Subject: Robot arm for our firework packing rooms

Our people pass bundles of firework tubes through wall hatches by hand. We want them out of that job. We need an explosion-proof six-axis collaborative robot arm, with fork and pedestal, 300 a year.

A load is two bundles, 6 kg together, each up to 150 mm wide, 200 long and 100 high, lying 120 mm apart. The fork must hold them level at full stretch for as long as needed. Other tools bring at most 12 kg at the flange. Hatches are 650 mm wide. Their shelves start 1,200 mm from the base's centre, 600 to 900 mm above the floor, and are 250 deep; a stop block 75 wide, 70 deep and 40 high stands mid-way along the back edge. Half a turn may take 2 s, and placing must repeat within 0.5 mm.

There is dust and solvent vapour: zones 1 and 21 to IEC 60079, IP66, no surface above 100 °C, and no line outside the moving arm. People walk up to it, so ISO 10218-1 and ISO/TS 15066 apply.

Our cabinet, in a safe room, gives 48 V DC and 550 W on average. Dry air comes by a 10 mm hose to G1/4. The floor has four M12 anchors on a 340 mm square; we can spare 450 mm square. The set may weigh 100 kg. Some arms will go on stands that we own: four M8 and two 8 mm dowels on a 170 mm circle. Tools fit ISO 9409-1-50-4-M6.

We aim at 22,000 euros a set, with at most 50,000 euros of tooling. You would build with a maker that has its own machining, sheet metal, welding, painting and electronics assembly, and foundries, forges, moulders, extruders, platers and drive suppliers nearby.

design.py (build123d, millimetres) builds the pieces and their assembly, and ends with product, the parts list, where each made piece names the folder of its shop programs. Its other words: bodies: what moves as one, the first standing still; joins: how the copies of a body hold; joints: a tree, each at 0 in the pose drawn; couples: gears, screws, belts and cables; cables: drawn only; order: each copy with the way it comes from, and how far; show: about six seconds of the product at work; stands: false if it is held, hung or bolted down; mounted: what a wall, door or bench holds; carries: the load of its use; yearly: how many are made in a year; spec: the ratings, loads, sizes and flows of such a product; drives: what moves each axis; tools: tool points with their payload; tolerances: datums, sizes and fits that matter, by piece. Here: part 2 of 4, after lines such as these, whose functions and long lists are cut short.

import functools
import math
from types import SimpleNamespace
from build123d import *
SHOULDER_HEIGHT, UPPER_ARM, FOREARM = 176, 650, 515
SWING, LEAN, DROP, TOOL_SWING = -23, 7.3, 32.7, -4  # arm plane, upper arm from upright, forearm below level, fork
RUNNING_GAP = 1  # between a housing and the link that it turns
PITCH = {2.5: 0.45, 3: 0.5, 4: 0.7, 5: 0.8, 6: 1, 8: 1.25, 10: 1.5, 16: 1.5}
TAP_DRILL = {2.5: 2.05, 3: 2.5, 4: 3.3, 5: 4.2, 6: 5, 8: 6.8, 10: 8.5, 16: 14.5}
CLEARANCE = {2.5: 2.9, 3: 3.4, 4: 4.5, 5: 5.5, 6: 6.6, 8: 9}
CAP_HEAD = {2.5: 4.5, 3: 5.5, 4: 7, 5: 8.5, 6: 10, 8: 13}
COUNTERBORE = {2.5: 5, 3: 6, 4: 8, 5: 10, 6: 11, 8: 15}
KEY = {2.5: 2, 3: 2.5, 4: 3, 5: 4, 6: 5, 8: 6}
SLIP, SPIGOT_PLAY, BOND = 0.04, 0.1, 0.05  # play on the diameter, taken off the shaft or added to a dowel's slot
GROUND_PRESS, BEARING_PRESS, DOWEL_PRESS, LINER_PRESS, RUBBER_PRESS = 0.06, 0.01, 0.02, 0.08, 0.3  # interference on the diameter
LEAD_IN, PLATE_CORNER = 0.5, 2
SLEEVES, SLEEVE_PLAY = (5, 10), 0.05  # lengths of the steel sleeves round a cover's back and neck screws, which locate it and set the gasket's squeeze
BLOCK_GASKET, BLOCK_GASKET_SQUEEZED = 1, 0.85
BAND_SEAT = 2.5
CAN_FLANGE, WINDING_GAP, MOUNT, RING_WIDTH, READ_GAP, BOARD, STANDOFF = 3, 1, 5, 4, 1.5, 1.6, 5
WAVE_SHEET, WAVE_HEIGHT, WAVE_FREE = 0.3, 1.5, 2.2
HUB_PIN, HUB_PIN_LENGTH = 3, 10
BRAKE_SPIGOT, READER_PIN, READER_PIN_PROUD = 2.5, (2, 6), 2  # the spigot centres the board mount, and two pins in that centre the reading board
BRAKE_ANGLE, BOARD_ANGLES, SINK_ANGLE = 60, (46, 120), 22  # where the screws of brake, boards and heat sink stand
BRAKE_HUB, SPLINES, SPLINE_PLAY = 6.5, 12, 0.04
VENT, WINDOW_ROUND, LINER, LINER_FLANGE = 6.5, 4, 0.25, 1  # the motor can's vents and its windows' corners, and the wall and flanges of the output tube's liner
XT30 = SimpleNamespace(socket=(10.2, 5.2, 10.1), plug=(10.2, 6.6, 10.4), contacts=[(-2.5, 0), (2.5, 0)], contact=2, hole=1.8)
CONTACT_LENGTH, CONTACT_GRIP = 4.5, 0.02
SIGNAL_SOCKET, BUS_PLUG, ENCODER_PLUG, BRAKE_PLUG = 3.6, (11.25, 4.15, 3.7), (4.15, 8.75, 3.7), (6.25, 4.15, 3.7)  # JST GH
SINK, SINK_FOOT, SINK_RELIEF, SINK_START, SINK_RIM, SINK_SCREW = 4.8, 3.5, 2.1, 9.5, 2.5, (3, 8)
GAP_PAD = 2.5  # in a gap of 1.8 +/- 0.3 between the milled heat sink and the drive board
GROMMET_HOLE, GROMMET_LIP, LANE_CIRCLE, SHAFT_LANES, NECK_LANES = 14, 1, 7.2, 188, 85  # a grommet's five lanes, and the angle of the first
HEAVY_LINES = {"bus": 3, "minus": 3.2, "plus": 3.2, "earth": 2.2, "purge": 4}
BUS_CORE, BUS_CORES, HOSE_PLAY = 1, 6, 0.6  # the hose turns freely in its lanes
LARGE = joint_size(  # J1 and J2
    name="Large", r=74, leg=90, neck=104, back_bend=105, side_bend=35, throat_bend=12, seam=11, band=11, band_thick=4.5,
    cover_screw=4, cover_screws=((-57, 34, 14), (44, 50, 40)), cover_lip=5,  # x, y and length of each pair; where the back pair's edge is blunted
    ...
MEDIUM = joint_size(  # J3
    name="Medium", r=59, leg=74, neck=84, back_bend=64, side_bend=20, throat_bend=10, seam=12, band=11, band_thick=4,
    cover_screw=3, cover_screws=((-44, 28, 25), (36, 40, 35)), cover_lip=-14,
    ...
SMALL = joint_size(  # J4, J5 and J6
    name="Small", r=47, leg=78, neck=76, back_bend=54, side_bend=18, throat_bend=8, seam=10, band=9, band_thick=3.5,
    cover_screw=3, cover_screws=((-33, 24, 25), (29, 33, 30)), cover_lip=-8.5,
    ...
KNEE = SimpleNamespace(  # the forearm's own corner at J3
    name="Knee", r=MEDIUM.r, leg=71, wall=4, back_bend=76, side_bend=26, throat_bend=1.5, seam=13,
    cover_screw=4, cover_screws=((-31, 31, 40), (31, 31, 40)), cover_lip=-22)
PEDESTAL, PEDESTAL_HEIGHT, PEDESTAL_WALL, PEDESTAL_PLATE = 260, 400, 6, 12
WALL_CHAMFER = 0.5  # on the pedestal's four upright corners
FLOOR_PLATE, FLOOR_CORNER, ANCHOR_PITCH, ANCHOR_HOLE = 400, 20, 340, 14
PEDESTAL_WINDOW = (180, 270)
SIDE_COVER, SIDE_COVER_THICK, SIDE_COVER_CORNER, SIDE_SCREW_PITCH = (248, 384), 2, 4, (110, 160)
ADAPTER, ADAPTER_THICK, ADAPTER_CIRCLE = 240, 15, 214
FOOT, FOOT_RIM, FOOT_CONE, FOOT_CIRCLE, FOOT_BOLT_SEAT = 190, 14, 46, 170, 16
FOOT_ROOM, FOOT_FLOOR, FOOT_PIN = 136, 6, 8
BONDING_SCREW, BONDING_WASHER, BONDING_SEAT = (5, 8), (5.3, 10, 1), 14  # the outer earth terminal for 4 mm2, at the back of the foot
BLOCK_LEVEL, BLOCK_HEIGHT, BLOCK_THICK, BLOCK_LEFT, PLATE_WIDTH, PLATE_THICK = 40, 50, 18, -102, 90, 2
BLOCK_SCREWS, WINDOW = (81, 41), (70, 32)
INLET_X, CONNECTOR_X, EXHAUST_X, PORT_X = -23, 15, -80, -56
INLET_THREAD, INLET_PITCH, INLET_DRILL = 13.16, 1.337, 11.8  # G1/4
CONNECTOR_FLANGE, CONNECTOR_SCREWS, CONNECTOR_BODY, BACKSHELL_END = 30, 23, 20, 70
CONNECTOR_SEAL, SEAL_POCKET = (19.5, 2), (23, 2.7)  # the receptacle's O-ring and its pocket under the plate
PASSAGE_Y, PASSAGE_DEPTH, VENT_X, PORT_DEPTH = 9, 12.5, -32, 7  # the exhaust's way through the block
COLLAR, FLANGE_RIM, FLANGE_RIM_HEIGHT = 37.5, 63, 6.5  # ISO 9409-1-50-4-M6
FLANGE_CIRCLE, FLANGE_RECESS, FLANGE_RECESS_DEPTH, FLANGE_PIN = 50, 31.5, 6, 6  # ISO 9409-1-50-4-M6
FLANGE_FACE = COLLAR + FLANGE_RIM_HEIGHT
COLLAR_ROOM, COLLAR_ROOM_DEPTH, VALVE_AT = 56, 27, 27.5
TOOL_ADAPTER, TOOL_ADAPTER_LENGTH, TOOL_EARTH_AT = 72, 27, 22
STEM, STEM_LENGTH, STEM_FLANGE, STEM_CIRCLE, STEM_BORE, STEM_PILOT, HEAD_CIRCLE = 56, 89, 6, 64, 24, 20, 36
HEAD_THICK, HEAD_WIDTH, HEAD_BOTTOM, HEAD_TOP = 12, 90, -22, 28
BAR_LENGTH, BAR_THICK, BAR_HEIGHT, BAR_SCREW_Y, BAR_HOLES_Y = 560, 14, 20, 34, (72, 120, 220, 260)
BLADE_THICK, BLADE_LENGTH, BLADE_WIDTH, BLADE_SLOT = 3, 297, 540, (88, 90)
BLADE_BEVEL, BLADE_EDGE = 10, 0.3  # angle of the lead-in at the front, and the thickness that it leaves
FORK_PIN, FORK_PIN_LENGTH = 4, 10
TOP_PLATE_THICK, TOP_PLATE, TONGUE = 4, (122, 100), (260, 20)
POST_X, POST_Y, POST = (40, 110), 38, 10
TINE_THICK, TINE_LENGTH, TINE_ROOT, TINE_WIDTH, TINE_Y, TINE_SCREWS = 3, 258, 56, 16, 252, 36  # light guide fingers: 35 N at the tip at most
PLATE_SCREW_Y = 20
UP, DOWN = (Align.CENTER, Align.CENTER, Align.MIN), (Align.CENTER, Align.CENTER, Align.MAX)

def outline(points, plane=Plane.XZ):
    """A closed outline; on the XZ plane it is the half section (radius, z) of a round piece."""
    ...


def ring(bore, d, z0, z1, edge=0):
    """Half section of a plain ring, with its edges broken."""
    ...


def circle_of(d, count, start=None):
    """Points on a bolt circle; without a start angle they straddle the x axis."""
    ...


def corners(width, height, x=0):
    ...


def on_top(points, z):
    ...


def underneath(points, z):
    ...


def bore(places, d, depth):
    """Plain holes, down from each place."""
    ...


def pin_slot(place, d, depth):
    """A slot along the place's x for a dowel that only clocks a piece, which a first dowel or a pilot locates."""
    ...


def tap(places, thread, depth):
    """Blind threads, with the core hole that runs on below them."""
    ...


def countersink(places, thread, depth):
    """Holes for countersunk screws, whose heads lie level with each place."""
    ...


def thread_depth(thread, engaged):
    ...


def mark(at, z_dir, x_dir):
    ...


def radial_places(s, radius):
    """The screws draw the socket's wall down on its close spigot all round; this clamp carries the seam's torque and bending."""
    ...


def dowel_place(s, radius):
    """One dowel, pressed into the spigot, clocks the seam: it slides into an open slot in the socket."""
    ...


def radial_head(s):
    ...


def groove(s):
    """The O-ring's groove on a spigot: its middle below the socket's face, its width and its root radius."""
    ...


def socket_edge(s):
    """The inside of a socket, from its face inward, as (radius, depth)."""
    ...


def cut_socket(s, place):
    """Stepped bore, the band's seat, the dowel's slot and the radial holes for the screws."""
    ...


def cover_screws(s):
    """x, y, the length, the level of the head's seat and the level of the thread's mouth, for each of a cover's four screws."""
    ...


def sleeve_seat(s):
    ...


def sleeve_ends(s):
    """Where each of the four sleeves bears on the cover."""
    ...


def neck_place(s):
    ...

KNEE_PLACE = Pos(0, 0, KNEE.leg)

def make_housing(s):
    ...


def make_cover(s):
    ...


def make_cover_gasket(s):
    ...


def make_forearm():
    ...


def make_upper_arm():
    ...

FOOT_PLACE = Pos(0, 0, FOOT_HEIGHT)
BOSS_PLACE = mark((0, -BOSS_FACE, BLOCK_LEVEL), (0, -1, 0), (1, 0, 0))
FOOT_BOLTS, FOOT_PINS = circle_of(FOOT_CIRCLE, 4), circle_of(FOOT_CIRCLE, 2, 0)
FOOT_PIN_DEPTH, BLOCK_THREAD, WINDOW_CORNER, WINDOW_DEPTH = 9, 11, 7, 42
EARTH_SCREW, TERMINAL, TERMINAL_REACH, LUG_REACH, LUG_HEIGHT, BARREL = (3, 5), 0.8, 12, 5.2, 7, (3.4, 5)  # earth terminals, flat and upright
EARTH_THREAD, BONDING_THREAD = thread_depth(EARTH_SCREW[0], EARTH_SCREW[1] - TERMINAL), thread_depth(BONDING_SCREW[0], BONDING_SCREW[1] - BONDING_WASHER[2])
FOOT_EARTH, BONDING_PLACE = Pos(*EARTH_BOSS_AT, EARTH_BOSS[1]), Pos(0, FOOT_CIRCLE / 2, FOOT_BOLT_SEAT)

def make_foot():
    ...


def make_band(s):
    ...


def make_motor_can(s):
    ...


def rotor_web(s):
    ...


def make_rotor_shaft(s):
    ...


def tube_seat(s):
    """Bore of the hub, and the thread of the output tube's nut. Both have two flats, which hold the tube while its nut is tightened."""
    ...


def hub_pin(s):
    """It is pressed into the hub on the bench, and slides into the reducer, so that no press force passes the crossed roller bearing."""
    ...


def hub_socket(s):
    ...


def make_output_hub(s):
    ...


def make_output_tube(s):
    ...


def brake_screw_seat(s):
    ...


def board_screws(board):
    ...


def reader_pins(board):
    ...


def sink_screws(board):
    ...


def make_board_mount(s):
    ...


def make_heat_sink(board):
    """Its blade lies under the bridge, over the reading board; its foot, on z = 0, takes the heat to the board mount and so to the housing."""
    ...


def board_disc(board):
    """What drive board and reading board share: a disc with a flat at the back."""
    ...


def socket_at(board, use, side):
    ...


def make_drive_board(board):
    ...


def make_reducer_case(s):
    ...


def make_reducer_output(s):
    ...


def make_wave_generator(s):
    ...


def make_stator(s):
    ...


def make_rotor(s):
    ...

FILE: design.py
def make_inner_ring(bearing):
    """A ball bearing's inner ring, with the balls in their cage."""
    d, outer, width = bearing
    land, balls = d / 2 + 0.15 * (outer - d), outer / 2 - 0.1 * (outer - d) - 0.02
    with BuildPart() as inner:
        revolve(outline([(d / 2, 0.3), (d / 2 + 0.3, 0), (land, 0), (land, 0.25 * width), (balls, 0.25 * width), (balls, 0.75 * width), (land, 0.75 * width), (land, width),
                         (d / 2 + 0.3, width), (d / 2, width - 0.3)]), Axis.Z)
    return inner.part


def make_outer_ring(bearing):
    d, outer, width = bearing
    with BuildPart() as race:
        revolve(outline(ring(outer - 0.3 * (outer - d), outer, 0, width, 0.3)), Axis.Z)
        revolve(outline(ring(d, outer - 0.2 * (outer - d), 0.25 * width - 0.02, 0.75 * width + 0.02)), Axis.Z, mode=Mode.SUBTRACT)  # the raceway
    return race.part


def make_wave_spring(s):
    """At its working height, between the hub and the front bearing's outer ring; it preloads both of the rotor's bearings."""
    d, outer, _ = s.front_bearing
    wave = (WAVE_HEIGHT - WAVE_SHEET) / 2
    edges = [Edge.make_spline([(x, y, wave + wave * math.cos(math.radians(30 * k))) for k, (x, y) in enumerate(circle_of(size - 0.4, 12 * s.waves, 0))], periodic=True)
             for size in ((outer + d) / 2, outer)]
    with BuildPart() as spring:
        extrude(Face.make_surface_from_curves(*edges), amount=WAVE_SHEET, dir=(0, 0, 1))
    return spring.part


def brake_disc(s):
    """Radius of the brake's friction disc, and its two faces."""
    return s.brake_screws[3] / 2 - s.brake_screws[0], s.can_end - 2.2, s.can_end - 4.2


def splines(s, play=0):
    with BuildSketch() as section:
        Circle(s.bearing[0] / 2 + 1.5 + play)
        with PolarLocations(s.bearing[0] / 2 + 1.5, SPLINES):
            Rectangle(2 + 2 * play, 4 + 2 * play)
    return section.sketch


def make_brake_body(s):
    """Coil, springs and plates; with its disc it slides on and off over the motor ring. Its pilot retains the rotor bearing."""
    disc, front, back = brake_disc(s)
    thread, _, count, circle = s.brake_screws
    pilot, spigot, step, end, c = (s.bearing[1] - SLIP) / 2, (s.mount_bore - SLIP) / 2, s.bearing_end - BRAKE_HUB - 1, s.brake_end - BRAKE_SPIGOT, 0.3
    inner, wide, narrow = s.bearing[1] / 2 - 0.15 * (s.bearing[1] - s.bearing[0]), s.bearing[0] / 2 + 3, s.motor_ring / 2 + 1
    with BuildPart() as body:
        revolve(outline([(inner, s.bearing_end), (pilot - c, s.bearing_end), (pilot, s.bearing_end - c), (pilot, s.can_end), (s.brake / 2, s.can_end), (s.brake / 2, s.brake_end),
                         (spigot, s.brake_end), (spigot, end + c), (spigot - c, end), (narrow, end), (narrow, step), (wide, step),
                         (wide, back - 0.1), (disc + 0.5, back - 0.1), (disc + 0.5, front + 0.1), (inner, front + 0.1)]), Axis.Z)
        bore(on_top(circle_of(circle, count, BRAKE_ANGLE), s.can_end), CLEARANCE[thread], s.brake_length)
    return body.part


def make_brake_disc(s):
    """It floats on the hub's splines."""
    disc, front, back = brake_disc(s)
    with BuildPart() as rotor:
        with BuildSketch(Plane.XY.offset(back)):
            Circle(disc)
            add(splines(s, SPLINE_PLAY), mode=Mode.SUBTRACT)
        extrude(amount=front - back)
    return rotor.part


def make_brake_hub(s):
    inner = (s.bearing[0] - 1) / 2
    with BuildPart() as hub:
        with BuildSketch(Plane.XY.offset(s.bearing_end)):
            add(splines(s))
        extrude(amount=-BRAKE_HUB)
        revolve(outline([(0, s.bearing_end), (inner + LEAD_IN, s.bearing_end), (inner, s.bearing_end - LEAD_IN), (inner, s.brake_end), (0, s.brake_end)]), Axis.Z, mode=Mode.SUBTRACT)
    return hub.part


def make_motor_ring(s):
    with BuildPart() as code:
        revolve(outline(ring(s.bearing[0] - 3, s.motor_ring, s.shaft_end, s.ring_top, 0.3)), Axis.Z)
    return code.part


def make_tube_nut(s):
    _, _, d, width = s.tube_nut
    with BuildPart() as nut:
        revolve(outline(ring(tube_seat(s), d, s.hub_floor, s.hub_floor + width, LEAD_IN)), Axis.Z)
        with BuildSketch(Plane.XY.offset(s.hub_floor)):  # slots for the socket
            with PolarLocations(d / 2, 4, 45):
                Rectangle(4, 5)
        extrude(amount=width, mode=Mode.SUBTRACT)
    return nut.part


def make_tube_liner(s):
    """It is folded in; its two flanges hold it and keep the lines off the tube's edges."""
    clear = s.tube_bore - 2 * LINER
    with BuildPart() as liner:
        revolve(outline(ring(clear, s.tube_bore + LINER_PRESS, s.shaft_end, s.tube_mouth)), Axis.Z)
        for z in (s.shaft_end - LINER, s.tube_mouth):
            revolve(outline(ring(clear, clear + 2 * LINER_FLANGE, z, z + LINER)), Axis.Z)
    return liner.part


def make_gap_pad(board):
    with BuildPart() as pad:
        Box(board.sink_step[1] - SINK_START, 2 * board.sink, GAP_PAD, align=(Align.MIN, Align.CENTER, Align.CENTER))
    return pad.part


def make_output_ring(s):
    with BuildPart() as code:
        revolve(outline(ring(s.tube_bearing[0] - 1, s.output_ring, s.shaft_end, s.ring_top, 0.3)), Axis.Z)
    return code.part


def make_encoder_board(s):
    with BuildPart() as pcb:
        with BuildSketch(Plane.XY.offset(s.mount_end)):
            add(board_disc(s.board))
            Circle((s.tube_bore + 1) / 2, mode=Mode.SUBTRACT)
            with Locations((s.board.sink_step[0] - 0.5, 0)):  # notch for the heat sink's foot
                Rectangle(s.board.d, 2 * s.board.sink + 1, align=(Align.MIN, Align.CENTER), mode=Mode.SUBTRACT)
            with Locations(reader_pins(s.board)[0]):
                Circle((READER_PIN[0] + SLIP) / 2, mode=Mode.SUBTRACT)
            with Locations(reader_pins(s.board)[1]):
                SlotCenterToCenter(0.5, READER_PIN[0] + SLIP, rotation=90, mode=Mode.SUBTRACT)
        extrude(amount=-BOARD)
        bore(on_top(board_screws(s.board), s.mount_end), s.board.screw + 0.2, BOARD)
        with Locations((0, s.motor_ring / 2 - 1.6, s.mount_end), (0, 2 - s.output_ring / 2, s.mount_end)):  # a reading chip for each ring
            Box(5, 3, 1, align=UP)
    return pcb.part


def make_lip_seal(d, seat, width):
    """Its back lies on z = 0, and its lip looks to -z."""
    outer, shaft = seat + RUBBER_PRESS, d / 2 - RUBBER_PRESS
    a, b = -width, 0
    with BuildPart() as seal:
        revolve(outline([(outer / 2, a), (outer / 2, b), (shaft + 1, b), (shaft + 0.8, b - 1.5), (shaft, a + 1.8), (shaft, a + 1.2), (shaft + 1, a + 1), (shaft + 2, b - 1.5),
                         (outer / 2 - 1.5, b - 1.5), (outer / 2 - 1.5, a)]), Axis.Z)
    return seal.part


def o_ring_bore(s):
    """As fitted: the stock ring is stretched by 2%."""
    return 2 * groove(s)[2]


def make_o_ring(inside, cord):
    with BuildPart() as seal:
        Torus((inside + cord) / 2, cord / 2)
    return seal.part


# ================================================================ standard parts
def key_socket(top, across_flats, depth):
    with BuildSketch(Plane.XY.offset(top)) as hexagon:
        RegularPolygon(across_flats / 2, 6, major_radius=False)
    extrude(hexagon.sketch, amount=-depth, mode=Mode.SUBTRACT)


def shank(d, length):
    tip = 0.6 * PITCH[d]
    return [(0, -length), (d / 2 - tip, -length), (d / 2, tip - length)]


@functools.cache
def make_cap_screw(d, length):
    head = CAP_HEAD[d] / 2
    with BuildPart() as screw:
        revolve(outline([*shank(d, length), (d / 2, 0), (head, 0), (head, 0.9 * d), (head - 0.1 * d, d), (0, d)]), Axis.Z)
        key_socket(d, KEY[d], 0.55 * d)
    return screw.part


@functools.cache
def make_countersunk_screw(d, length):
    with BuildPart() as screw:
        revolve(outline([*shank(d, length), (d / 2, -0.62 * d), (1.12 * d, 0), (0, 0)]), Axis.Z)
        key_socket(0, KEY[d] - 0.5, 0.4 * d)
    return screw.part


def make_set_screw(d, length):
    with BuildPart() as screw:
        revolve(outline([*shank(d, length), (d / 2, 0), (0, 0)]), Axis.Z)
        key_socket(0, d / 2, 0.4 * d)
    return screw.part


def make_dowel(d, length):
    with BuildPart() as pin:
        Cylinder(d / 2, length, align=UP)
        chamfer(pin.edges().filter_by(GeomType.CIRCLE), d / 10)
    return pin.part


def make_ring(inside, outside, length):
    """A washer or a spacer sleeve."""
    with BuildPart() as spacer:
        revolve(outline(ring(inside, outside, 0, length)), Axis.Z)
    return spacer.part


def hexagon(z, across_flats, height):
    with BuildSketch(Plane.XY.offset(z)) as section:
        RegularPolygon(across_flats / 2, 6, major_radius=False)
    extrude(section.sketch, amount=height)


def make_standoff(d):
    with BuildPart() as standoff:
        hexagon(0, CAP_HEAD[d], STANDOFF)
        Cylinder(d / 2, 6, align=DOWN)
        bore([Pos(0, 0, STANDOFF)], d, 4)
    return standoff.part


def make_post():
    length = HEAD_TOP - HEAD_BOTTOM
    with BuildPart() as post:
        Cylinder(POST / 2, length, align=UP)
        bore([Pos(0, 0, length), Rot(180, 0, 0)], 4, 12)
    return post.part


def make_fitting(thread, screwed, across_flats, length, tube):
    """A straight air fitting or valve; z = 0 is its sealing face."""
    with BuildPart() as fitting:
        Cylinder(thread / 2, screwed, align=DOWN)
        hexagon(0, across_flats, 0.45 * length)
        Cylinder(0.47 * across_flats, length - 1.5, align=UP)
        Cylinder(0.4 * across_flats, length, align=UP)
        bore([Pos(0, 0, length)], tube, 0.7 * length)
        bore([Pos(0, 0, length)], min(tube, thread / 2), length + screwed)
    return fitting.part


def make_exhaust_valve():
    with BuildPart() as valve:
        revolve(outline([(4, -6), (8, -6), (8, 0), (12, 0), (12, 3), (16, 3), (16, 7), (14.5, 8.5), (0, 9), (0, 2.5), (4, 2.5)]), Axis.Z)
        with Locations((0, 0, 1.5)):  # outlets under the cap
            Cylinder(1, 24, rotation=(90, 0, 0), mode=Mode.SUBTRACT)
    return valve.part


def terminal_eye(reach):
    with BuildSketch() as eye:
        Circle(CAP_HEAD[EARTH_SCREW[0]] / 2)
        Rectangle(3, reach, align=(Align.CENTER, Align.MAX))
        Circle(EARTH_SCREW[0] / 2 + 0.1, mode=Mode.SUBTRACT)
    return eye.sketch


def make_ring_terminal():
    with BuildPart() as terminal:
        extrude(terminal_eye(TERMINAL_REACH), amount=TERMINAL)
        with BuildSketch(Plane.XZ.offset(TERMINAL_REACH)):  # the crimp barrel
            with Locations((0, 1.8)):
                Circle(BARREL[0] / 2)
        extrude(amount=-BARREL[1])
    return terminal.part


def make_earth_lug():
    """A ring terminal whose crimp barrel is bent upright."""
    with BuildPart() as lug:
        extrude(terminal_eye(LUG_REACH), amount=TERMINAL)
        with Locations((0, -LUG_REACH, 0)):
            Box(3, TERMINAL, LUG_HEIGHT - 1, align=(Align.CENTER, Align.MIN, Align.MIN))
        with Locations((0, -LUG_REACH, LUG_HEIGHT)):
            Cylinder(BARREL[0] / 2, BARREL[1], align=DOWN)
    return lug.part


def make_connector(size, kind=None, male=False):
    """One half of a keyed connector, with its mating face on z = 0; its shroud is left out."""
    with BuildPart() as half:
        Box(*size, align=UP)
        chamfer(half.edges().filter_by(Axis.Z).group_by(Axis.X)[0], min(size[:2]) / 4)
        for at in kind.contacts if kind else ():
            with Locations(at):
                if male:
                    Cylinder((kind.contact + CONTACT_GRIP) / 2, CONTACT_LENGTH, align=DOWN)
                else:
                    Cylinder(kind.contact / 2, CONTACT_LENGTH + 0.5, align=UP, mode=Mode.SUBTRACT)
    return half.part


def lanes(first):
    return dict(zip(HEAVY_LINES, circle_of(LANE_CIRCLE, len(HEAVY_LINES), first)))


def make_grommet(lines, first, panel):
    """Grips each wire in a lane of its own, so that no pull or twist reaches a plug, and only guides the hose; the slits by which the lines go in are left out."""
    neck, outer, lip = (GROMMET_HOLE + RUBBER_PRESS) / 2, GROMMET_HOLE / 2 + GROMMET_LIP, GROMMET_LIP
    with BuildPart() as grommet:
        revolve(outline([(0, -lip), (outer, -lip), (outer, 0), (neck, 0), (neck, panel), (outer, panel), (outer, panel + lip), (0, panel + lip)]), Axis.Z)
        for line, at in lanes(first).items():
            bore(on_top([at], panel + lip), lines[line] + HOSE_PLAY * (line == "purge"), panel + 2 * lip)
    return grommet.part


def make_receptacle():
    with BuildPart() as socket:
        with BuildSketch():
            RectangleRounded(CONNECTOR_FLANGE, CONNECTOR_FLANGE, 3)
        extrude(amount=3)
        Cylinder(CONNECTOR_BODY / 2 - 0.1, BLOCK_THICK + PLATE_THICK, align=DOWN)
        Cylinder(11, 20, align=UP)
        bore(on_top(corners(CONNECTOR_SCREWS, CONNECTOR_SCREWS), 3), CLEARANCE[3], 3)
    return socket.part


def make_plug():
    with BuildPart() as plug:
        revolve(outline([(11, 8), (13.5, 8), (14.5, 9), (14.5, 26), (13, 27.5), (13, 38), (0, 38), (0, 20), (11, 20)]), Axis.Z)
        with BuildSketch(Plane.XY.offset(11)):  # grip of the coupling nut
            with PolarLocations(15.5, 12):
                Circle(1.8)
        extrude(amount=13, mode=Mode.SUBTRACT)
    return plug.part


def make_backshell():
    with BuildPart() as boot:
        revolve(outline([(0, 38), (13, 38), (13, 54), (11, 57), (11, 64), (7, BACKSHELL_END), (0, BACKSHELL_END)]), Axis.Z)
    return boot.part


# ================================================================ connection block: z = 0 is its front, x to the right
BLOCK_WIDTH = PLATE_WIDTH / 2 - BLOCK_LEFT
BLOCK_MIDDLE = BLOCK_LEFT + BLOCK_WIDTH / 2
PASSAGE_PLACE = mark((BLOCK_LEFT, PASSAGE_Y, -PASSAGE_DEPTH), (-1, 0, 0), (0, 0, 1))
PASSAGE_LENGTH, PLUG_THREAD, PORT_Y, PORT_DRILLED, CONNECTOR_THREAD = VENT_X + 3 - BLOCK_LEFT, 10, 5, 12, 8


def make_connection_block():
    with BuildPart() as block:
        with Locations((BLOCK_MIDDLE, 0, 0)):
            Box(BLOCK_WIDTH, BLOCK_HEIGHT, BLOCK_THICK, align=DOWN)
        bore(on_top(corners(*BLOCK_SCREWS), 0), CLEARANCE[4], BLOCK_THICK)
        bore([Pos(CONNECTOR_X, 0)], CONNECTOR_BODY, BLOCK_THICK)
        bore([Pos(CONNECTOR_X, 0)], *SEAL_POCKET)
        tap(on_top(corners(CONNECTOR_SCREWS, CONNECTOR_SCREWS, CONNECTOR_X), 0), 3, CONNECTOR_THREAD)
        bore([Pos(INLET_X, 0)], INLET_THREAD, BLOCK_THICK)
        for x, y, thread in ((EXHAUST_X, 0, 16), (PORT_X, PORT_Y, 5)):
            bore([Pos(x, y)], thread, PORT_DEPTH)
            bore([Pos(x, y)], TAP_DRILL[thread], PORT_DRILLED)
        bore([PASSAGE_PLACE], 8, PLUG_THREAD)
        bore([PASSAGE_PLACE], TAP_DRILL[8], PASSAGE_LENGTH)
        bore(underneath([(VENT_X, PASSAGE_Y)], -BLOCK_THICK), 5, BLOCK_THICK - PASSAGE_DEPTH)
    return block.part


def make_connector_plate():
    with BuildPart() as plate:
        with BuildSketch():
            RectangleRounded(PLATE_WIDTH, BLOCK_HEIGHT, 1.5)
            for points, d in ((corners(*BLOCK_SCREWS), CLEARANCE[4]), (corners(CONNECTOR_SCREWS, CONNECTOR_SCREWS, CONNECTOR_X), CLEARANCE[3]),
                              ([(CONNECTOR_X, 0)], CONNECTOR_BODY + 0.5), ([(INLET_X, 0)], 26)):
                with Locations(*points):
                    Circle(d / 2, mode=Mode.SUBTRACT)
        extrude(amount=PLATE_THICK)
    return plate.part


def make_block_gasket():
    with BuildPart() as gasket:
        with BuildSketch():
            RectangleRounded(PLATE_WIDTH, BLOCK_HEIGHT, 1.5)
            RectangleRounded(*WINDOW, WINDOW_CORNER, mode=Mode.SUBTRACT)
            with Locations(*corners(*BLOCK_SCREWS)):
                Circle(CLEARANCE[4] / 2, mode=Mode.SUBTRACT)
        extrude(amount=BLOCK_GASKET)
    return gasket.part


# ================================================================ pedestal
WALL_HEIGHT = PEDESTAL_HEIGHT - 2 * PEDESTAL_PLATE
ADAPTER_BOLTS = circle_of(ADAPTER_CIRCLE, 4)
SIDE_SCREWS = [(i * SIDE_SCREW_PITCH[0], j * SIDE_SCREW_PITCH[1]) for i in (-1, 0, 1) for j in (-1, 0, 1) if i or j < 0]
EDGE_SCREWS = [(i * SIDE_SCREW_PITCH[0], (PEDESTAL_HEIGHT - PEDESTAL_PLATE) / 2) for i in (-1, 0, 1)]  # a cover's top row goes into the top plate's edge
EDGE_PLACES = [mark((side * PEDESTAL / 2, y, PEDESTAL_PLATE / 2), (side, 0, 0), (0, 0, 1)) for side in (1, -1) for y, _ in EDGE_SCREWS]
ADAPTER_HOLE = mark((0, -ADAPTER / 2, ADAPTER_THICK / 2), (0, -1, 0), (0, 0, 1))  # for a bonding strap
EDGE_THREAD = 8
ADAPTER_BOLT_SEAT, ADAPTER_PIN_DEPTH, FOOT_PIN_LENGTH = 6.5, 9, 16


def make_floor_plate():
    with BuildPart() as plate:
        with BuildSketch():
            RectangleRounded(FLOOR_PLATE, FLOOR_PLATE, FLOOR_CORNER)
            Circle(PEDESTAL_WINDOW[0] / 2, mode=Mode.SUBTRACT)
            with Locations(*corners(ANCHOR_PITCH, ANCHOR_PITCH)):
                Circle(ANCHOR_HOLE / 2, mode=Mode.SUBTRACT)
        extrude(amount=PEDESTAL_PLATE)
    return plate.part


def make_pedestal_top():
    with BuildPart() as plate:
        Box(PEDESTAL, PEDESTAL, PEDESTAL_PLATE, align=UP)
        bore(on_top(ADAPTER_BOLTS, PEDESTAL_PLATE), 8, PEDESTAL_PLATE)
        tap(EDGE_PLACES, 6, EDGE_THREAD)
    return plate.part


def make_pedestal_wall():
    with BuildPart() as wall:
        Box(PEDESTAL, WALL_HEIGHT, PEDESTAL_WALL, align=UP)
        chamfer(wall.edges().filter_by(Axis.Y).group_by(Axis.Z)[-1], WALL_CHAMFER)
    return wall.part


def make_pedestal_frame():
    with BuildPart() as frame:
        with BuildSketch():
            Rectangle(PEDESTAL - 2 * PEDESTAL_WALL, WALL_HEIGHT)
            RectangleRounded(*PEDESTAL_WINDOW, 20, mode=Mode.SUBTRACT)
        extrude(amount=PEDESTAL_WALL)
        bore(on_top(SIDE_SCREWS, PEDESTAL_WALL), 6, PEDESTAL_WALL)
    return frame.part


def make_side_cover():
    with BuildPart() as cover:
        with BuildSketch():
            with Locations((0, PEDESTAL_HEIGHT / 2)):
                RectangleRounded(*SIDE_COVER, SIDE_COVER_CORNER, align=(Align.CENTER, Align.MAX))
            with Locations(*SIDE_SCREWS, *EDGE_SCREWS):
                Circle(CLEARANCE[6] / 2, mode=Mode.SUBTRACT)
        extrude(amount=SIDE_COVER_THICK)
    return cover.part


def make_adapter_plate():
    with BuildPart() as plate:
        Cylinder(ADAPTER / 2, ADAPTER_THICK, align=UP)
        bore(on_top(FOOT_BOLTS, ADAPTER_THICK), 8, ADAPTER_THICK)
        bore(on_top(FOOT_PINS, ADAPTER_THICK), FOOT_PIN, ADAPTER_PIN_DEPTH)
        bore(on_top(ADAPTER_BOLTS, ADAPTER_THICK), CLEARANCE[8], ADAPTER_THICK)
        bore(on_top(ADAPTER_BOLTS, ADAPTER_THICK), COUNTERBORE[8], ADAPTER_THICK - ADAPTER_BOLT_SEAT)
        tap([ADAPTER_HOLE], 6, EDGE_THREAD)
    return plate.part


# ================================================================ flange and fork: z along J6, x upward
FLANGE_SOCKET = Rot(180, 0, 0)
FLANGE_BOLTS, FLANGE_PIN_AT = circle_of(FLANGE_CIRCLE, 4), (FLANGE_CIRCLE / 2, 0)
FLANGE_THREAD, FLANGE_PIN_DEPTH, VALVE_THREAD, VALVE_FLAT, VALVE_SEAT, VALVE_WAY = 9.5, 6, 8, 1.5, 16, 4
VALVE_PLACE = mark((VALVE_FLAT - SMALL.r, 0, VALVE_AT), (-1, 0, 0), (0, 0, 1))
VALVE_WAY_PLACE, VALVE_WAY_DEPTH = VALVE_PLACE * Pos(COLLAR_ROOM_DEPTH - VALVE_AT, 0), SMALL.r - COLLAR_ROOM / 2 + 1
EARTH_PLACE = Pos(0, -24, COLLAR_ROOM_DEPTH) * Rot(180, 0, 0)
TOOL_EARTH = mark((TOOL_ADAPTER / 2, 0, TOOL_EARTH_AT), (1, 0, 0), (0, 0, 1))  # the screw on top of the adapter, for a tool's earth lead
STEM_SCREWS, HEAD_SCREWS = circle_of(STEM_CIRCLE, 8), circle_of(HEAD_CIRCLE, 4)
STEM_PIN, HEAD_PINS, FORK_PIN_DEPTH = circle_of(STEM_CIRCLE, 1, 90), circle_of(HEAD_CIRCLE, 2, 90), FORK_PIN_LENGTH / 2  # the fork goes back in one place only
STEM_PIN_SLOT = mark((*STEM_PIN[0], 0), (0, 0, -1), (0, 1, 0))  # it points at the pilot
TOOL_BOLT_SEAT, STEM_THREAD, FORK_THREAD, STEM_WALL = 12, 8, 10, 16


def flange_edges():
    """Outside and the two hollows of the tool flange, from the socket to the tool face."""
    s, c, rim, recess = SMALL, LEAD_IN, (FLANGE_RIM - SLIP) / 2, FLANGE_RECESS / 2
    outside = [(s.r - BAND_SEAT, 0), (s.r - BAND_SEAT, s.band), (s.r, s.band), (s.r, COLLAR - 2), (s.r - 2, COLLAR), (rim, COLLAR), (rim, FLANGE_FACE - c), (rim - c, FLANGE_FACE)]
    socket = [*socket_edge(s), (COLLAR_ROOM / 2, s.spigot_length), (COLLAR_ROOM / 2, COLLAR_ROOM_DEPTH), (0, COLLAR_ROOM_DEPTH)]
    return outside, socket, [(recess + c, FLANGE_FACE), (recess, FLANGE_FACE - c), (recess, FLANGE_FACE - FLANGE_RECESS_DEPTH), (0, FLANGE_FACE - FLANGE_RECESS_DEPTH)]


def make_tool_flange():
    outside, socket, recess = flange_edges()
    with BuildPart() as flange:
        revolve(outline(outside + recess + socket[::-1]), Axis.Z)
        cut_socket(SMALL, FLANGE_SOCKET)
        tap(on_top(FLANGE_BOLTS, FLANGE_FACE), 6, FLANGE_THREAD)
        bore(on_top([FLANGE_PIN_AT], FLANGE_FACE), FLANGE_PIN, FLANGE_PIN_DEPTH)
        bore([VALVE_PLACE * Rot(180, 0, 0)], VALVE_SEAT, VALVE_FLAT + 1)
        tap([VALVE_PLACE], 10, VALVE_THREAD)
        bore([VALVE_WAY_PLACE], VALVE_WAY, VALVE_WAY_DEPTH)
        tap([EARTH_PLACE], EARTH_SCREW[0], EARTH_THREAD)
    return flange.part


def tool_adapter_edges():
    r, pilot, c, end = TOOL_ADAPTER / 2, (FLANGE_RECESS - SLIP) / 2, LEAD_IN, TOOL_ADAPTER_LENGTH
    outside = [(pilot - c, -5), (pilot, c - 5), (pilot, 0), (r - c, 0), (r, c), (r, end - c), (r - c, end)]
    return outside, [(STEM_PILOT / 2, -5), (STEM_PILOT / 2, end)]


def make_tool_adapter():
    outside, inside = tool_adapter_edges()
    with BuildPart() as adapter:
        revolve(outline(outside + inside[::-1]), Axis.Z)
        bore(on_top(FLANGE_BOLTS, TOOL_BOLT_SEAT), CLEARANCE[6], TOOL_BOLT_SEAT)
        bore(on_top(FLANGE_BOLTS, TOOL_ADAPTER_LENGTH), COUNTERBORE[6], TOOL_ADAPTER_LENGTH - TOOL_BOLT_SEAT)
        bore(underneath([FLANGE_PIN_AT], 0), FLANGE_PIN, FLANGE_PIN_DEPTH + 1)
        tap(on_top(STEM_SCREWS, TOOL_ADAPTER_LENGTH), 4, STEM_THREAD)
        bore(on_top(STEM_PIN, TOOL_ADAPTER_LENGTH), FORK_PIN, FORK_PIN_DEPTH)
        tap([TOOL_EARTH], EARTH_SCREW[0], thread_depth(*EARTH_SCREW))
    return adapter.part


def stem_edges():
    r, pilot, c = TOOL_ADAPTER / 2, (STEM_PILOT - SLIP) / 2, LEAD_IN
    return [(pilot - c, -3), (pilot, c - 3), (pilot, 0), (r, 0), (r, STEM_FLANGE), (STEM / 2, STEM_FLANGE), (STEM / 2, STEM_LENGTH - c), (STEM / 2 - c, STEM_LENGTH)]


def make_tool_stem():
    with BuildPart() as stem:
        revolve(outline([(0, -3), *stem_edges(), (0, STEM_LENGTH)]), Axis.Z)
        bore([Pos(0, 0, STEM_LENGTH)], STEM_BORE, STEM_LENGTH - STEM_WALL)
        bore(on_top(STEM_SCREWS, STEM_FLANGE), CLEARANCE[4], STEM_FLANGE)
        tap(on_top(HEAD_SCREWS, STEM_LENGTH), 5, FORK_THREAD)
        pin_slot(STEM_PIN_SLOT, FORK_PIN, STEM_FLANGE)
        bore(on_top(HEAD_PINS, STEM_LENGTH), FORK_PIN, FORK_PIN_DEPTH)
    return stem.part


# the fork's own pieces: x along J6 from the end of the stem, z upward
BAR_LEVEL = HEAD_TOP - BAR_HEIGHT / 2
BAR_X = HEAD_THICK + BAR_THICK / 2
HEAD_FRONT = mark((HEAD_THICK, 0, 0), (1, 0, 0), (0, 0, 1))
HEAD_PIN_HOLE, HEAD_PIN_SLOT = [HEAD_FRONT * Pos(at) * Rot(0, 0, 90) for at in HEAD_PINS]
HEAD_SCREW_SUNK = 5.5
BAR_SCREWS = [(BAR_LEVEL, side * BAR_SCREW_Y) for side in (1, -1)]
BLADE_SCREWS = [(HEAD_THICK / 2, side * BAR_SCREW_Y) for side in (1, -1)]
TOP_SCREWS = [(BAR_X, side * PLATE_SCREW_Y) for side in (1, -1)]
POSTS = [(x, side * POST_Y) for x in POST_X for side in (1, -1)]

TINE_HOLES = [(0, side * TINE_SCREWS / 2) for side in (1, -1)]
BAR_TINE_SCREWS = [(BAR_X, side * TINE_Y + y) for side in (1, -1) for _, y in TINE_HOLES]
BAR_HOLES = [(BAR_LEVEL, side * y) for y in BAR_HOLES_Y for side in (1, -1)]  # tapped, each with its screw, for further guides


def make_fork_head():
    with BuildPart() as head:
        with Locations((0, 0, HEAD_BOTTOM)):
            Box(HEAD_THICK, HEAD_WIDTH, HEAD_TOP - HEAD_BOTTOM, align=(Align.MIN, Align.CENTER, Align.MIN))
        bore([HEAD_FRONT * p for p in on_top(HEAD_SCREWS, 0)], CLEARANCE[5], HEAD_THICK)
        bore([HEAD_FRONT * p for p in on_top(HEAD_SCREWS, 0)], COUNTERBORE[5], HEAD_SCREW_SUNK)
        bore([HEAD_FRONT * p for p in on_top(BAR_SCREWS, 0)], 5, HEAD_THICK)
        bore([HEAD_PIN_HOLE], FORK_PIN, HEAD_THICK)
        pin_slot(HEAD_PIN_SLOT, FORK_PIN, HEAD_THICK)
        tap(underneath(BLADE_SCREWS, HEAD_BOTTOM), 4, FORK_THREAD)
    return head.part


def make_crossbar():
    front = HEAD_FRONT * Pos(0, 0, BAR_THICK)
    with BuildPart() as bar:
        with Locations((BAR_X, 0, BAR_LEVEL)):
            Box(BAR_THICK, BAR_LENGTH, BAR_HEIGHT)
        bore([front * p for p in on_top(BAR_SCREWS, 0)], CLEARANCE[5], BAR_THICK)
        bore([front * p for p in on_top(BAR_HOLES, 0)], 4, BAR_THICK)
        tap(on_top(TOP_SCREWS, HEAD_TOP), 4, FORK_THREAD)
        tap(underneath(BAR_TINE_SCREWS, HEAD_TOP - BAR_HEIGHT), 4, FORK_THREAD)
    return bar.part


def both_sides(half):
    return half + [(x, -y) for x, y in half[::-1] if y]


BLADE_OUTLINE = both_sides([(0, HEAD_WIDTH / 2), (30, 150), (93, BLADE_WIDTH / 2), (BLADE_LENGTH, BLADE_WIDTH / 2), (BLADE_LENGTH, BLADE_SLOT[1] / 2), (BLADE_LENGTH - BLADE_SLOT[0], BLADE_SLOT[1] / 2)])
TOP_OUTLINE = both_sides([(0, TOP_PLATE[1] / 2), (TOP_PLATE[0], TOP_PLATE[1] / 2), (TOP_PLATE[0], TONGUE[1] / 2), (TONGUE[0], TONGUE[1] / 2)])
TINE_OUTLINE = both_sides([(-BAR_THICK / 2, TINE_ROOT / 2), (12, TINE_ROOT / 2), (40, TINE_WIDTH / 2), (TINE_LENGTH - 40, TINE_WIDTH / 2), (TINE_LENGTH - BAR_THICK / 2, 3)])


def cut_plate(points, holes, d, thick):
    with BuildPart() as plate:
        with BuildSketch() as flat:
            Polygon(*points[::-1], align=None)
            fillet(flat.vertices(), PLATE_CORNER)
            with Locations(*holes):
                Circle(d / 2, mode=Mode.SUBTRACT)
        extrude(amount=thick)
    return plate.part


BEVEL_LENGTH = (BLADE_THICK - BLADE_EDGE) / math.tan(math.radians(BLADE_BEVEL))


def blade_blank():
    return cut_plate(BLADE_OUTLINE, BLADE_SCREWS + POSTS, CLEARANCE[4], BLADE_THICK)


def make_blade():
    """Its underside is smooth and its front is bevelled, so that it slides along a shelf and under a bundle."""
    with BuildPart() as blade:
        add(blade_blank())
        countersink(underneath(BLADE_SCREWS + POSTS, 0), 4, BLADE_THICK)
        extrude(outline([(BLADE_LENGTH, BLADE_EDGE), (BLADE_LENGTH, BLADE_THICK), (BLADE_LENGTH - BEVEL_LENGTH, BLADE_THICK)]), amount=BLADE_WIDTH, both=True, mode=Mode.SUBTRACT)
    return blade.part


def top_blank():
    return cut_plate(TOP_OUTLINE, POSTS, CLEARANCE[4], TOP_PLATE_THICK)


def make_top_plate():
    with BuildPart() as plate:
        add(top_blank())
        countersink(on_top(TOP_SCREWS, TOP_PLATE_THICK), 4, TOP_PLATE_THICK)
    return plate.part


def make_tine():
    return cut_plate(TINE_OUTLINE, TINE_HOLES, CLEARANCE[4], TINE_THICK)


# ================================================================ where everything stands
def level(angle):
    return Vector(math.cos(math.radians(angle)), math.sin(math.radians(angle)), 0)


PLUMB, AHEAD, ACROSS, TOOL_WAY = Vector(0, 0, 1), level(SWING), level(SWING + 90), level(TOOL_SWING)
UPPER_WAY = PLUMB * math.cos(math.radians(LEAN)) + AHEAD * math.sin(math.radians(LEAN))
FORE_WAY = AHEAD * math.cos(math.radians(DROP)) - PLUMB * math.sin(math.radians(DROP))
WRIST_STEP = SMALL.leg + RUNNING_GAP + SMALL.neck
FOOT_LEVEL = PEDESTAL_HEIGHT + ADAPTER_THICK
AT_J1 = PLUMB * (FOOT_LEVEL + SHOULDER_HEIGHT)
AT_J2 = AT_J1 + ACROSS * (LARGE.neck + RUNNING_GAP + LARGE.leg)
AT_J3 = AT_J2 + UPPER_WAY * UPPER_ARM
AT_KNEE = AT_J3 - ACROSS * (MEDIUM.leg + RUNNING_GAP + KNEE.leg)
AT_J4 = AT_KNEE + FORE_WAY * FOREARM
AT_J5 = AT_J4 + ACROSS * WRIST_STEP
AT_J6 = AT_J5 - PLUMB * WRIST_STEP

ON_FOOT = Pos(0, 0, FOOT_LEVEL)
ON_UPPER_ARM = mark(AT_J2, UPPER_WAY, ACROSS)
ON_FOREARM = mark(AT_KNEE, ACROSS, FORE_WAY)
ON_FLANGE = mark(AT_J6 + TOOL_WAY * (SMALL.leg + RUNNING_GAP), TOOL_WAY, PLUMB)
ON_TOOL = ON_FLANGE * Pos(0, 0, FLANGE_FACE)
ON_STEM = ON_TOOL * Pos(0, 0, TOOL_ADAPTER_LENGTH)
ON_FORK = mark((ON_STEM * Pos(0, 0, STEM_LENGTH)).position, PLUMB, TOOL_WAY)
ON_BLOCK = ON_FOOT * BOSS_PLACE * Pos(0, 0, BLOCK_GASKET_SQUEEZED + BLOCK_THICK)
ON_CONNECTOR = ON_BLOCK * Pos(CONNECTOR_X, 0, PLATE_THICK)
WALLS = [mark(level(a) * (PEDESTAL / 2 - PEDESTAL_WALL) + PLUMB * PEDESTAL_HEIGHT / 2, level(a), level(a + 90)) for a in (-90, 90, 0, 180)]

HOUSINGS = [mark(AT_J1, -PLUMB, ACROSS), mark(AT_J2, -ACROSS, UPPER_WAY), mark(AT_J3, -ACROSS, -UPPER_WAY),
            mark(AT_J4, ACROSS, -FORE_WAY), mark(AT_J5, -PLUMB, -ACROSS), mark(AT_J6, TOOL_WAY, PLUMB)]
SIZES = [LARGE, LARGE, MEDIUM, SMALL, SMALL, SMALL]
NECKS = [place * neck_place(s) for place, s in zip(HOUSINGS, SIZES)]
DRIVEN_SOCKETS = [ON_FOOT * FOOT_PLACE, NECKS[0], ON_FOREARM * KNEE_PLACE, NECKS[4], NECKS[5], ON_FLANGE * FLANGE_SOCKET]
OUTPUTS = [socket * hub_socket(s).inverse() for socket, s in zip(DRIVEN_SOCKETS, SIZES)]
SOCKETS = [*zip(DRIVEN_SOCKETS, SIZES), (NECKS[1], LARGE), (NECKS[2], MEDIUM), (NECKS[3], SMALL)]  # six joints, then three fixed seams


def placed(frames, piece, places=(Location(),)):
    return [frame * place * piece for frame in frames for place in places]


def in_housing(s, piece, places=(Location(),)):
    return placed([f for f, size in zip(HOUSINGS, SIZES) if size is s], piece, places)


def on_output(s, piece, places=(Location(),)):
    return placed([f for f, size in zip(OUTPUTS, SIZES) if size is s], piece, places)


def in_socket(s, piece, places=(Location(),)):
    return placed([f for f, size in SOCKETS if size is s], piece, places)


def flange_screws(s):
    thread, length, count, circle = s.flange_screws
    return in_housing(s, make_cap_screw(thread, length), on_top(circle_of(circle, count), s.gear_seat + s.gear_flange[1]))


def hub_screws(s):
    thread, length, count, circle = s.hub_screws
    return on_output(s, make_cap_screw(thread, length), on_top(circle_of(circle, count), s.hub_floor))


def rotor_screws(s):
    thread, length, count, circle = s.rotor_screws
    return in_housing(s, make_cap_screw(thread, length), underneath(circle_of(circle, count), s.input_end - rotor_web(s)))


def brake_screws(s):
    thread, length, count, circle = s.brake_screws
    return in_housing(s, make_cap_screw(thread, length), underneath(circle_of(circle, count, BRAKE_ANGLE), brake_screw_seat(s)))


def radial_screws(s):
    return in_socket(s, make_countersunk_screw(*s.radial[:2]), radial_places(s, radial_head(s)))


def seam_dowels(s):
    return in_socket(s, make_dowel(*s.dowel), [dowel_place(s, radial_head(s) - s.dowel[1])])


def under_covers(s):
    return [ON_FOREARM] if s is KNEE else [f for f, size in zip(HOUSINGS, SIZES) if size is s]


def screws_of_cover(s, pair):
    screws = cover_screws(s)[2 * pair:2 * pair + 2]
    return placed(under_covers(s), make_cap_screw(s.cover_screw, screws[0][2]), [Pos(x, y, seat) * Rot(180, 0, 0) for x, y, _, seat, _ in screws])


def sleeves_of_cover(s, pair):
    sleeve = make_ring(s.cover_screw + 0.3, sleeve_seat(s) - SLEEVE_PLAY, SLEEVES[pair])
    return placed(under_covers(s), sleeve, [Pos(end) for end in sleeve_ends(s)[2 * pair:2 * pair + 2]])


def board_place(s):
    return Pos(0, 0, s.board_top) * Rot(180, 0, 0)


def sink_place(s):
    return Pos(0, 0, s.mount_end) * Rot(180, 0, 0)


def on_sink(s, piece, points, z):
    return in_housing(s, piece, [sink_place(s) * place for place in on_top(points, z)])


def gap_pads(s):
    return on_sink(s, make_gap_pad(s.board), [(SINK_START, 0)], (SINK + BOARD + STANDOFF) / 2)


def earth_places(s):
    """On a heat sink's earth screw: the lug of the shaft's wire, the lug of the neck's wire, and the screw's head."""
    return [sink_place(s) * Pos(*s.board.earth, SINK_FOOT + k * TERMINAL) * Rot(0, 0, 90 * (k == 0)) for k in range(3)]


def on_every_sink(places):
    return [frame * place for frame, s in zip(HOUSINGS, SIZES) for place in earth_places(s)[places]]


def mating_face(board, use, side=None):
    """Where a socket on a board meets its plug. The motor's lies flat and looks toward the neck, the encoders' looks back from under the board."""
    if use == "motor":
        return Pos(board.motor + board.connector.reach, 0, BOARD + board.connector.socket[0] / 2) * Rot(0, 90, 0)
    if use == "encoder":
        return Pos(1 - board.back, 0, -ENCODER_PLUG[0] / 2 - 0.1) * Rot(0, -90, 0)
    return Pos(*(socket_at(board, use, side) if side else board.brake), BOARD + (XT30.socket[2] if use == "power" else SIGNAL_SOCKET))


def mating_faces(use, side=None):
    return [frame * board_place(s) * mating_face(s.board, use, side) for frame, s in zip(HOUSINGS, SIZES)]


if __name__ == "__main__":
    assembly = Compound(children=[
        Location() * make_floor_plate(),  # Floor plate-1
        *placed(WALLS[:2], make_pedestal_wall()),  # Pedestal wall
        *placed(WALLS[2:], make_pedestal_frame()),  # Pedestal frame
        Pos(0, 0, PEDESTAL_HEIGHT - PEDESTAL_PLATE) * make_pedestal_top(),  # Pedestal top-1
        *placed(WALLS[2:], make_side_cover(), [Pos(0, 0, PEDESTAL_WALL)]),  # Side cover
        *placed(WALLS[2:], make_cap_screw(6, 8), on_top(SIDE_SCREWS + EDGE_SCREWS, PEDESTAL_WALL + SIDE_COVER_THICK)),  # Side screw
        Pos(0, 0, PEDESTAL_HEIGHT) * make_adapter_plate(),  # Adapter plate-1
        *placed(on_top(ADAPTER_BOLTS, PEDESTAL_HEIGHT + ADAPTER_BOLT_SEAT), make_cap_screw(8, 16)),  # Adapter bolt
        *placed([ON_FOOT], make_dowel(FOOT_PIN, FOOT_PIN_LENGTH), on_top(FOOT_PINS, -ADAPTER_PIN_DEPTH)),  # Foot pin
        ON_FOOT * make_foot(),  # Foot-1
        *placed([ON_FOOT], make_cap_screw(8, 30), on_top(FOOT_BOLTS, FOOT_BOLT_SEAT)),  # Foot bolt
        ON_FOOT * BONDING_PLACE * make_ring(*BONDING_WASHER),  # Bonding washer-1
        ON_FOOT * BONDING_PLACE * Pos(0, 0, BONDING_WASHER[2]) * make_cap_screw(*BONDING_SCREW),  # Bonding screw-1
        ON_FOOT * BOSS_PLACE * Pos(0, 0, (BLOCK_GASKET_SQUEEZED - BLOCK_GASKET) / 2) * make_block_gasket(),  # Block gasket-1
        ON_BLOCK * make_connection_block(),  # Connection block-1
        ON_BLOCK * Pos(CONNECTOR_X, 0, -SEAL_POCKET[1] / 2) * make_o_ring(*CONNECTOR_SEAL),  # Receptacle seal-1
        ON_BLOCK * make_connector_plate(),  # Connector plate-1
        *placed([ON_BLOCK], make_cap_screw(4, 30), on_top(corners(*BLOCK_SCREWS), PLATE_THICK)),  # Block screw
        ON_BLOCK * PASSAGE_PLACE * make_set_screw(8, 8),  # Passage plug-1
        ON_BLOCK * Pos(INLET_X, 0) * make_fitting(INLET_THREAD, 7, 21, 22, 10),  # Air inlet-1
        ON_BLOCK * Pos(PORT_X, PORT_Y) * make_fitting(5, 4, 9, 12, 4),  # Pressure port-1
        ON_BLOCK * Pos(EXHAUST_X, 0) * make_exhaust_valve(),  # Exhaust valve-1
        ON_CONNECTOR * make_receptacle(),  # Receptacle-1
        *placed([ON_CONNECTOR], make_cap_screw(3, 12), on_top(corners(CONNECTOR_SCREWS, CONNECTOR_SCREWS), 3)),  # Receptacle screw
        ON_CONNECTOR * make_plug(),  # Plug-1
        ON_CONNECTOR * make_backshell(),  # Backshell-1
        ON_UPPER_ARM * make_upper_arm(),  # Upper arm-1
        ON_FOREARM * make_forearm(),  # Forearm-1
        ON_FOREARM * make_cover(KNEE),  # Knee cover-1
        ON_FOREARM * make_cover_gasket(KNEE),  # Knee cover gasket-1
        *(screws_of_cover(KNEE, 0) + screws_of_cover(KNEE, 1)),  # Knee cover screw
        *sleeves_of_cover(KNEE, 0),  # Knee back cover sleeve
        *sleeves_of_cover(KNEE, 1),  # Knee neck cover sleeve
        *in_housing(LARGE, make_housing(LARGE)),  # Large housing
        *in_housing(LARGE, make_cover(LARGE)),  # Large cover
        *in_housing(LARGE, make_cover_gasket(LARGE)),  # Large cover gasket
        *screws_of_cover(LARGE, 0),  # Large back cover screw
        *screws_of_cover(LARGE, 1),  # Large neck cover screw
        *sleeves_of_cover(LARGE, 0),  # Large back cover sleeve
        *sleeves_of_cover(LARGE, 1),  # Large neck cover sleeve
        *in_socket(LARGE, make_band(LARGE)),  # Large band
        *radial_screws(LARGE),  # Large radial screw
        *seam_dowels(LARGE),  # Large seam dowel
        *in_socket(LARGE, make_o_ring(o_ring_bore(LARGE), LARGE.cord), [Pos(0, 0, -groove(LARGE)[0])]),  # Large O-ring
        *in_housing(LARGE, make_reducer_case(LARGE)),  # Large reducer case
        *on_output(LARGE, make_reducer_output(LARGE)),  # Large reducer output
        *in_housing(LARGE, make_wave_generator(LARGE)),  # Large wave generator
        *flange_screws(LARGE),  # Large flange screw
        *in_housing(LARGE, make_lip_seal(LARGE.spigot, *LARGE.seal), [Pos(0, 0, LARGE.leg)]),  # Large lip seal
        *in_housing(LARGE, make_lip_seal(LARGE.input, *LARGE.input_seal), underneath([(0, 0)], LARGE.gear_end)),  # Large input seal
        *on_output(LARGE, make_output_hub(LARGE)),  # Large output hub
        *hub_screws(LARGE),  # Large hub screw
        *on_output(LARGE, make_dowel(HUB_PIN, HUB_PIN_LENGTH), on_top([hub_pin(LARGE)], LARGE.leg - HUB_PIN_LENGTH / 2)),  # Large hub pin
        *on_output(LARGE, make_output_tube(LARGE)),  # Large output tube
        *on_output(LARGE, make_tube_liner(LARGE)),  # Large tube liner
        *on_output(LARGE, make_tube_nut(LARGE)),  # Large tube nut
        *in_housing(LARGE, make_motor_can(LARGE)),  # Large motor can
        *in_housing(LARGE, make_stator(LARGE)),  # Large stator
        *in_housing(LARGE, make_rotor(LARGE)),  # Large rotor
        *in_housing(LARGE, make_rotor_shaft(LARGE)),  # Large rotor shaft
        *rotor_screws(LARGE),  # Large rotor screw
        *in_housing(LARGE, make_inner_ring(LARGE.bearing), [Pos(0, 0, LARGE.bearing_end)]),  # Large rotor bearing inner
        *in_housing(LARGE, make_outer_ring(LARGE.bearing), [Pos(0, 0, LARGE.bearing_end)]),  # Large rotor bearing outer
        *in_housing(LARGE, make_inner_ring(LARGE.front_bearing), [Pos(0, 0, LARGE.front_end)]),  # Large front bearing inner
        *on_output(LARGE, make_outer_ring(LARGE.front_bearing), [Pos(0, 0, LARGE.front_end)]),  # Large front bearing outer
        *on_output(LARGE, make_wave_spring(LARGE), [Pos(0, 0, LARGE.leg - WAVE_HEIGHT)]),  # Large wave spring
        *on_output(LARGE, make_inner_ring(LARGE.tube_bearing), [Pos(0, 0, LARGE.ring_top)]),  # Large tube bearing inner
        *in_housing(LARGE, make_outer_ring(LARGE.tube_bearing), [Pos(0, 0, LARGE.ring_top)]),  # Large tube bearing outer
        *in_housing(LARGE, make_brake_body(LARGE)),  # Large brake body
        *in_housing(LARGE, make_brake_disc(LARGE)),  # Large brake disc
        *in_housing(LARGE, make_brake_hub(LARGE)),  # Large brake hub
        *in_housing(LARGE, make_board_mount(LARGE)),  # Large board mount
        *brake_screws(LARGE),  # Large brake screw
        *in_housing(LARGE, make_motor_ring(LARGE)),  # Large motor ring
        *on_output(LARGE, make_output_ring(LARGE)),  # Large output ring
        *in_housing(LARGE, make_dowel(*READER_PIN), on_top(reader_pins(LARGE.board), LARGE.mount_end - READER_PIN_PROUD)),  # Large reader pin
        *in_housing(LARGE, make_encoder_board(LARGE)),  # Large encoder board
        *in_housing(LARGE, make_heat_sink(LARGE.board), [sink_place(LARGE)]),  # Large heat sink
        *on_sink(LARGE, make_countersunk_screw(*SINK_SCREW), sink_screws(LARGE.board), SINK_FOOT),  # Large sink screw
        *on_sink(LARGE, make_grommet(LARGE.neck_lines, NECK_LANES, SINK_FOOT), [LARGE.board.tongue], 0),  # Large neck grommet
        *gap_pads(LARGE),  # Large gap pad
        *in_housing(LARGE, make_standoff(LARGE.board.screw), underneath(board_screws(LARGE.board), LARGE.mount_end - BOARD)),  # Large standoff
        *in_housing(LARGE, make_drive_board(LARGE.board), [board_place(LARGE)]),  # Large drive board
        *in_housing(LARGE, make_grommet(LARGE.shaft_lines, SHAFT_LANES, BOARD), [board_place(LARGE)]),  # Large grommet
        *in_housing(LARGE, make_cap_screw(LARGE.board.screw, 5), underneath(board_screws(LARGE.board), LARGE.board_end)),  # Large board screw
        *in_housing(MEDIUM, make_housing(MEDIUM)),  # Medium housing
        *in_housing(MEDIUM, make_cover(MEDIUM)),  # Medium cover
        *in_housing(MEDIUM, make_cover_gasket(MEDIUM)),  # Medium cover gasket
        *screws_of_cover(MEDIUM, 0),  # Medium back cover screw
        *screws_of_cover(MEDIUM, 1),  # Medium neck cover screw
        *sleeves_of_cover(MEDIUM, 0),  # Medium back cover sleeve
        *sleeves_of_cover(MEDIUM, 1),  # Medium neck cover sleeve
        *in_socket(MEDIUM, make_band(MEDIUM)),  # Medium band
        *radial_screws(MEDIUM),  # Medium radial screw
        *seam_dowels(MEDIUM),  # Medium seam dowel
        *in_socket(MEDIUM, make_o_ring(o_ring_bore(MEDIUM), MEDIUM.cord), [Pos(0, 0, -groove(MEDIUM)[0])]),  # Medium O-ring
        *in_housing(MEDIUM, make_reducer_case(MEDIUM)),  # Medium reducer case
        *on_output(MEDIUM, make_reducer_output(MEDIUM)),  # Medium reducer output
        *in_housing(MEDIUM, make_wave_generator(MEDIUM)),  # Medium wave generator
        *flange_screws(MEDIUM),  # Medium flange screw
        *in_housing(MEDIUM, make_lip_seal(MEDIUM.spigot, *MEDIUM.seal), [Pos(0, 0, MEDIUM.leg)]),  # Medium lip seal
        *in_housing(MEDIUM, make_lip_seal(MEDIUM.input, *MEDIUM.input_seal), underneath([(0, 0)], MEDIUM.gear_end)),  # Medium input seal
        *on_output(MEDIUM, make_output_hub(MEDIUM)),  # Medium output hub
        *hub_screws(MEDIUM),  # Medium hub screw
        *on_output(MEDIUM, make_dowel(HUB_PIN, HUB_PIN_LENGTH), on_top([hub_pin(MEDIUM)], MEDIUM.leg - HUB_PIN_LENGTH / 2)),  # Medium hub pin
        *on_output(MEDIUM, make_output_tube(MEDIUM)),  # Medium output tube
        *on_output(MEDIUM, make_tube_liner(MEDIUM)),  # Medium tube liner
        *on_output(MEDIUM, make_tube_nut(MEDIUM)),  # Medium tube nut
        *in_housing(MEDIUM, make_motor_can(MEDIUM)),  # Medium motor can
        *in_housing(MEDIUM, make_stator(MEDIUM)),  # Medium stator
        *in_housing(MEDIUM, make_rotor(MEDIUM)),  # Medium rotor
        *in_housing(MEDIUM, make_rotor_shaft(MEDIUM)),  # Medium rotor shaft
        *rotor_screws(MEDIUM),  # Medium rotor screw
        *in_housing(MEDIUM, make_inner_ring(MEDIUM.bearing), [Pos(0, 0, MEDIUM.bearing_end)]),  # Medium rotor bearing inner
        *in_housing(MEDIUM, make_outer_ring(MEDIUM.bearing), [Pos(0, 0, MEDIUM.bearing_end)]),  # Medium rotor bearing outer
        *in_housing(MEDIUM, make_inner_ring(MEDIUM.front_bearing), [Pos(0, 0, MEDIUM.front_end)]),  # Medium front bearing inner
        *on_output(MEDIUM, make_outer_ring(MEDIUM.front_bearing), [Pos(0, 0, MEDIUM.front_end)]),  # Medium front bearing outer
        *on_output(MEDIUM, make_wave_spring(MEDIUM), [Pos(0, 0, MEDIUM.leg - WAVE_HEIGHT)]),  # Medium wave spring
        *on_output(MEDIUM, make_inner_ring(MEDIUM.tube_bearing), [Pos(0, 0, MEDIUM.ring_top)]),  # Medium tube bearing inner
        *in_housing(MEDIUM, make_outer_ring(MEDIUM.tube_bearing), [Pos(0, 0, MEDIUM.ring_top)]),  # Medium tube bearing outer
        *in_housing(MEDIUM, make_brake_body(MEDIUM)),  # Medium brake body
        *in_housing(MEDIUM, make_brake_disc(MEDIUM)),  # Medium brake disc
        *in_housing(MEDIUM, make_brake_hub(MEDIUM)),  # Medium brake hub
        *in_housing(MEDIUM, make_board_mount(MEDIUM)),  # Medium board mount
        *brake_screws(MEDIUM),  # Medium brake screw
        *in_housing(MEDIUM, make_motor_ring(MEDIUM)),  # Medium motor ring
        *on_output(MEDIUM, make_output_ring(MEDIUM)),  # Medium output ring
        *in_housing(MEDIUM, make_dowel(*READER_PIN), on_top(reader_pins(MEDIUM.board), MEDIUM.mount_end - READER_PIN_PROUD)),  # Medium reader pin
        *in_housing(MEDIUM, make_encoder_board(MEDIUM)),  # Medium encoder board
        *in_housing(MEDIUM, make_heat_sink(MEDIUM.board), [sink_place(MEDIUM)]),  # Medium heat sink
        *on_sink(MEDIUM, make_countersunk_screw(*SINK_SCREW), sink_screws(MEDIUM.board), SINK_FOOT),  # Medium sink screw
        *on_sink(MEDIUM, make_grommet(MEDIUM.neck_lines, NECK_LANES, SINK_FOOT), [MEDIUM.board.tongue], 0),  # Medium neck grommet
        *gap_pads(MEDIUM),  # Medium gap pad
        *in_housing(MEDIUM, make_standoff(MEDIUM.board.screw), underneath(board_screws(MEDIUM.board), MEDIUM.mount_end - BOARD)),  # Medium standoff
        *in_housing(MEDIUM, make_drive_board(MEDIUM.board), [board_place(MEDIUM)]),  # Medium drive board
        *in_housing(MEDIUM, make_grommet(MEDIUM.shaft_lines, SHAFT_LANES, BOARD), [board_place(MEDIUM)]),  # Medium grommet
        *in_housing(MEDIUM, make_cap_screw(MEDIUM.board.screw, 5), underneath(board_screws(MEDIUM.board), MEDIUM.board_end)),  # Medium board screw
        *in_housing(SMALL, make_housing(SMALL)),  # Small housing
        *in_housing(SMALL, make_cover(SMALL)),  # Small cover
        *in_housing(SMALL, make_cover_gasket(SMALL)),  # Small cover gasket
        *screws_of_cover(SMALL, 0),  # Small back cover screw
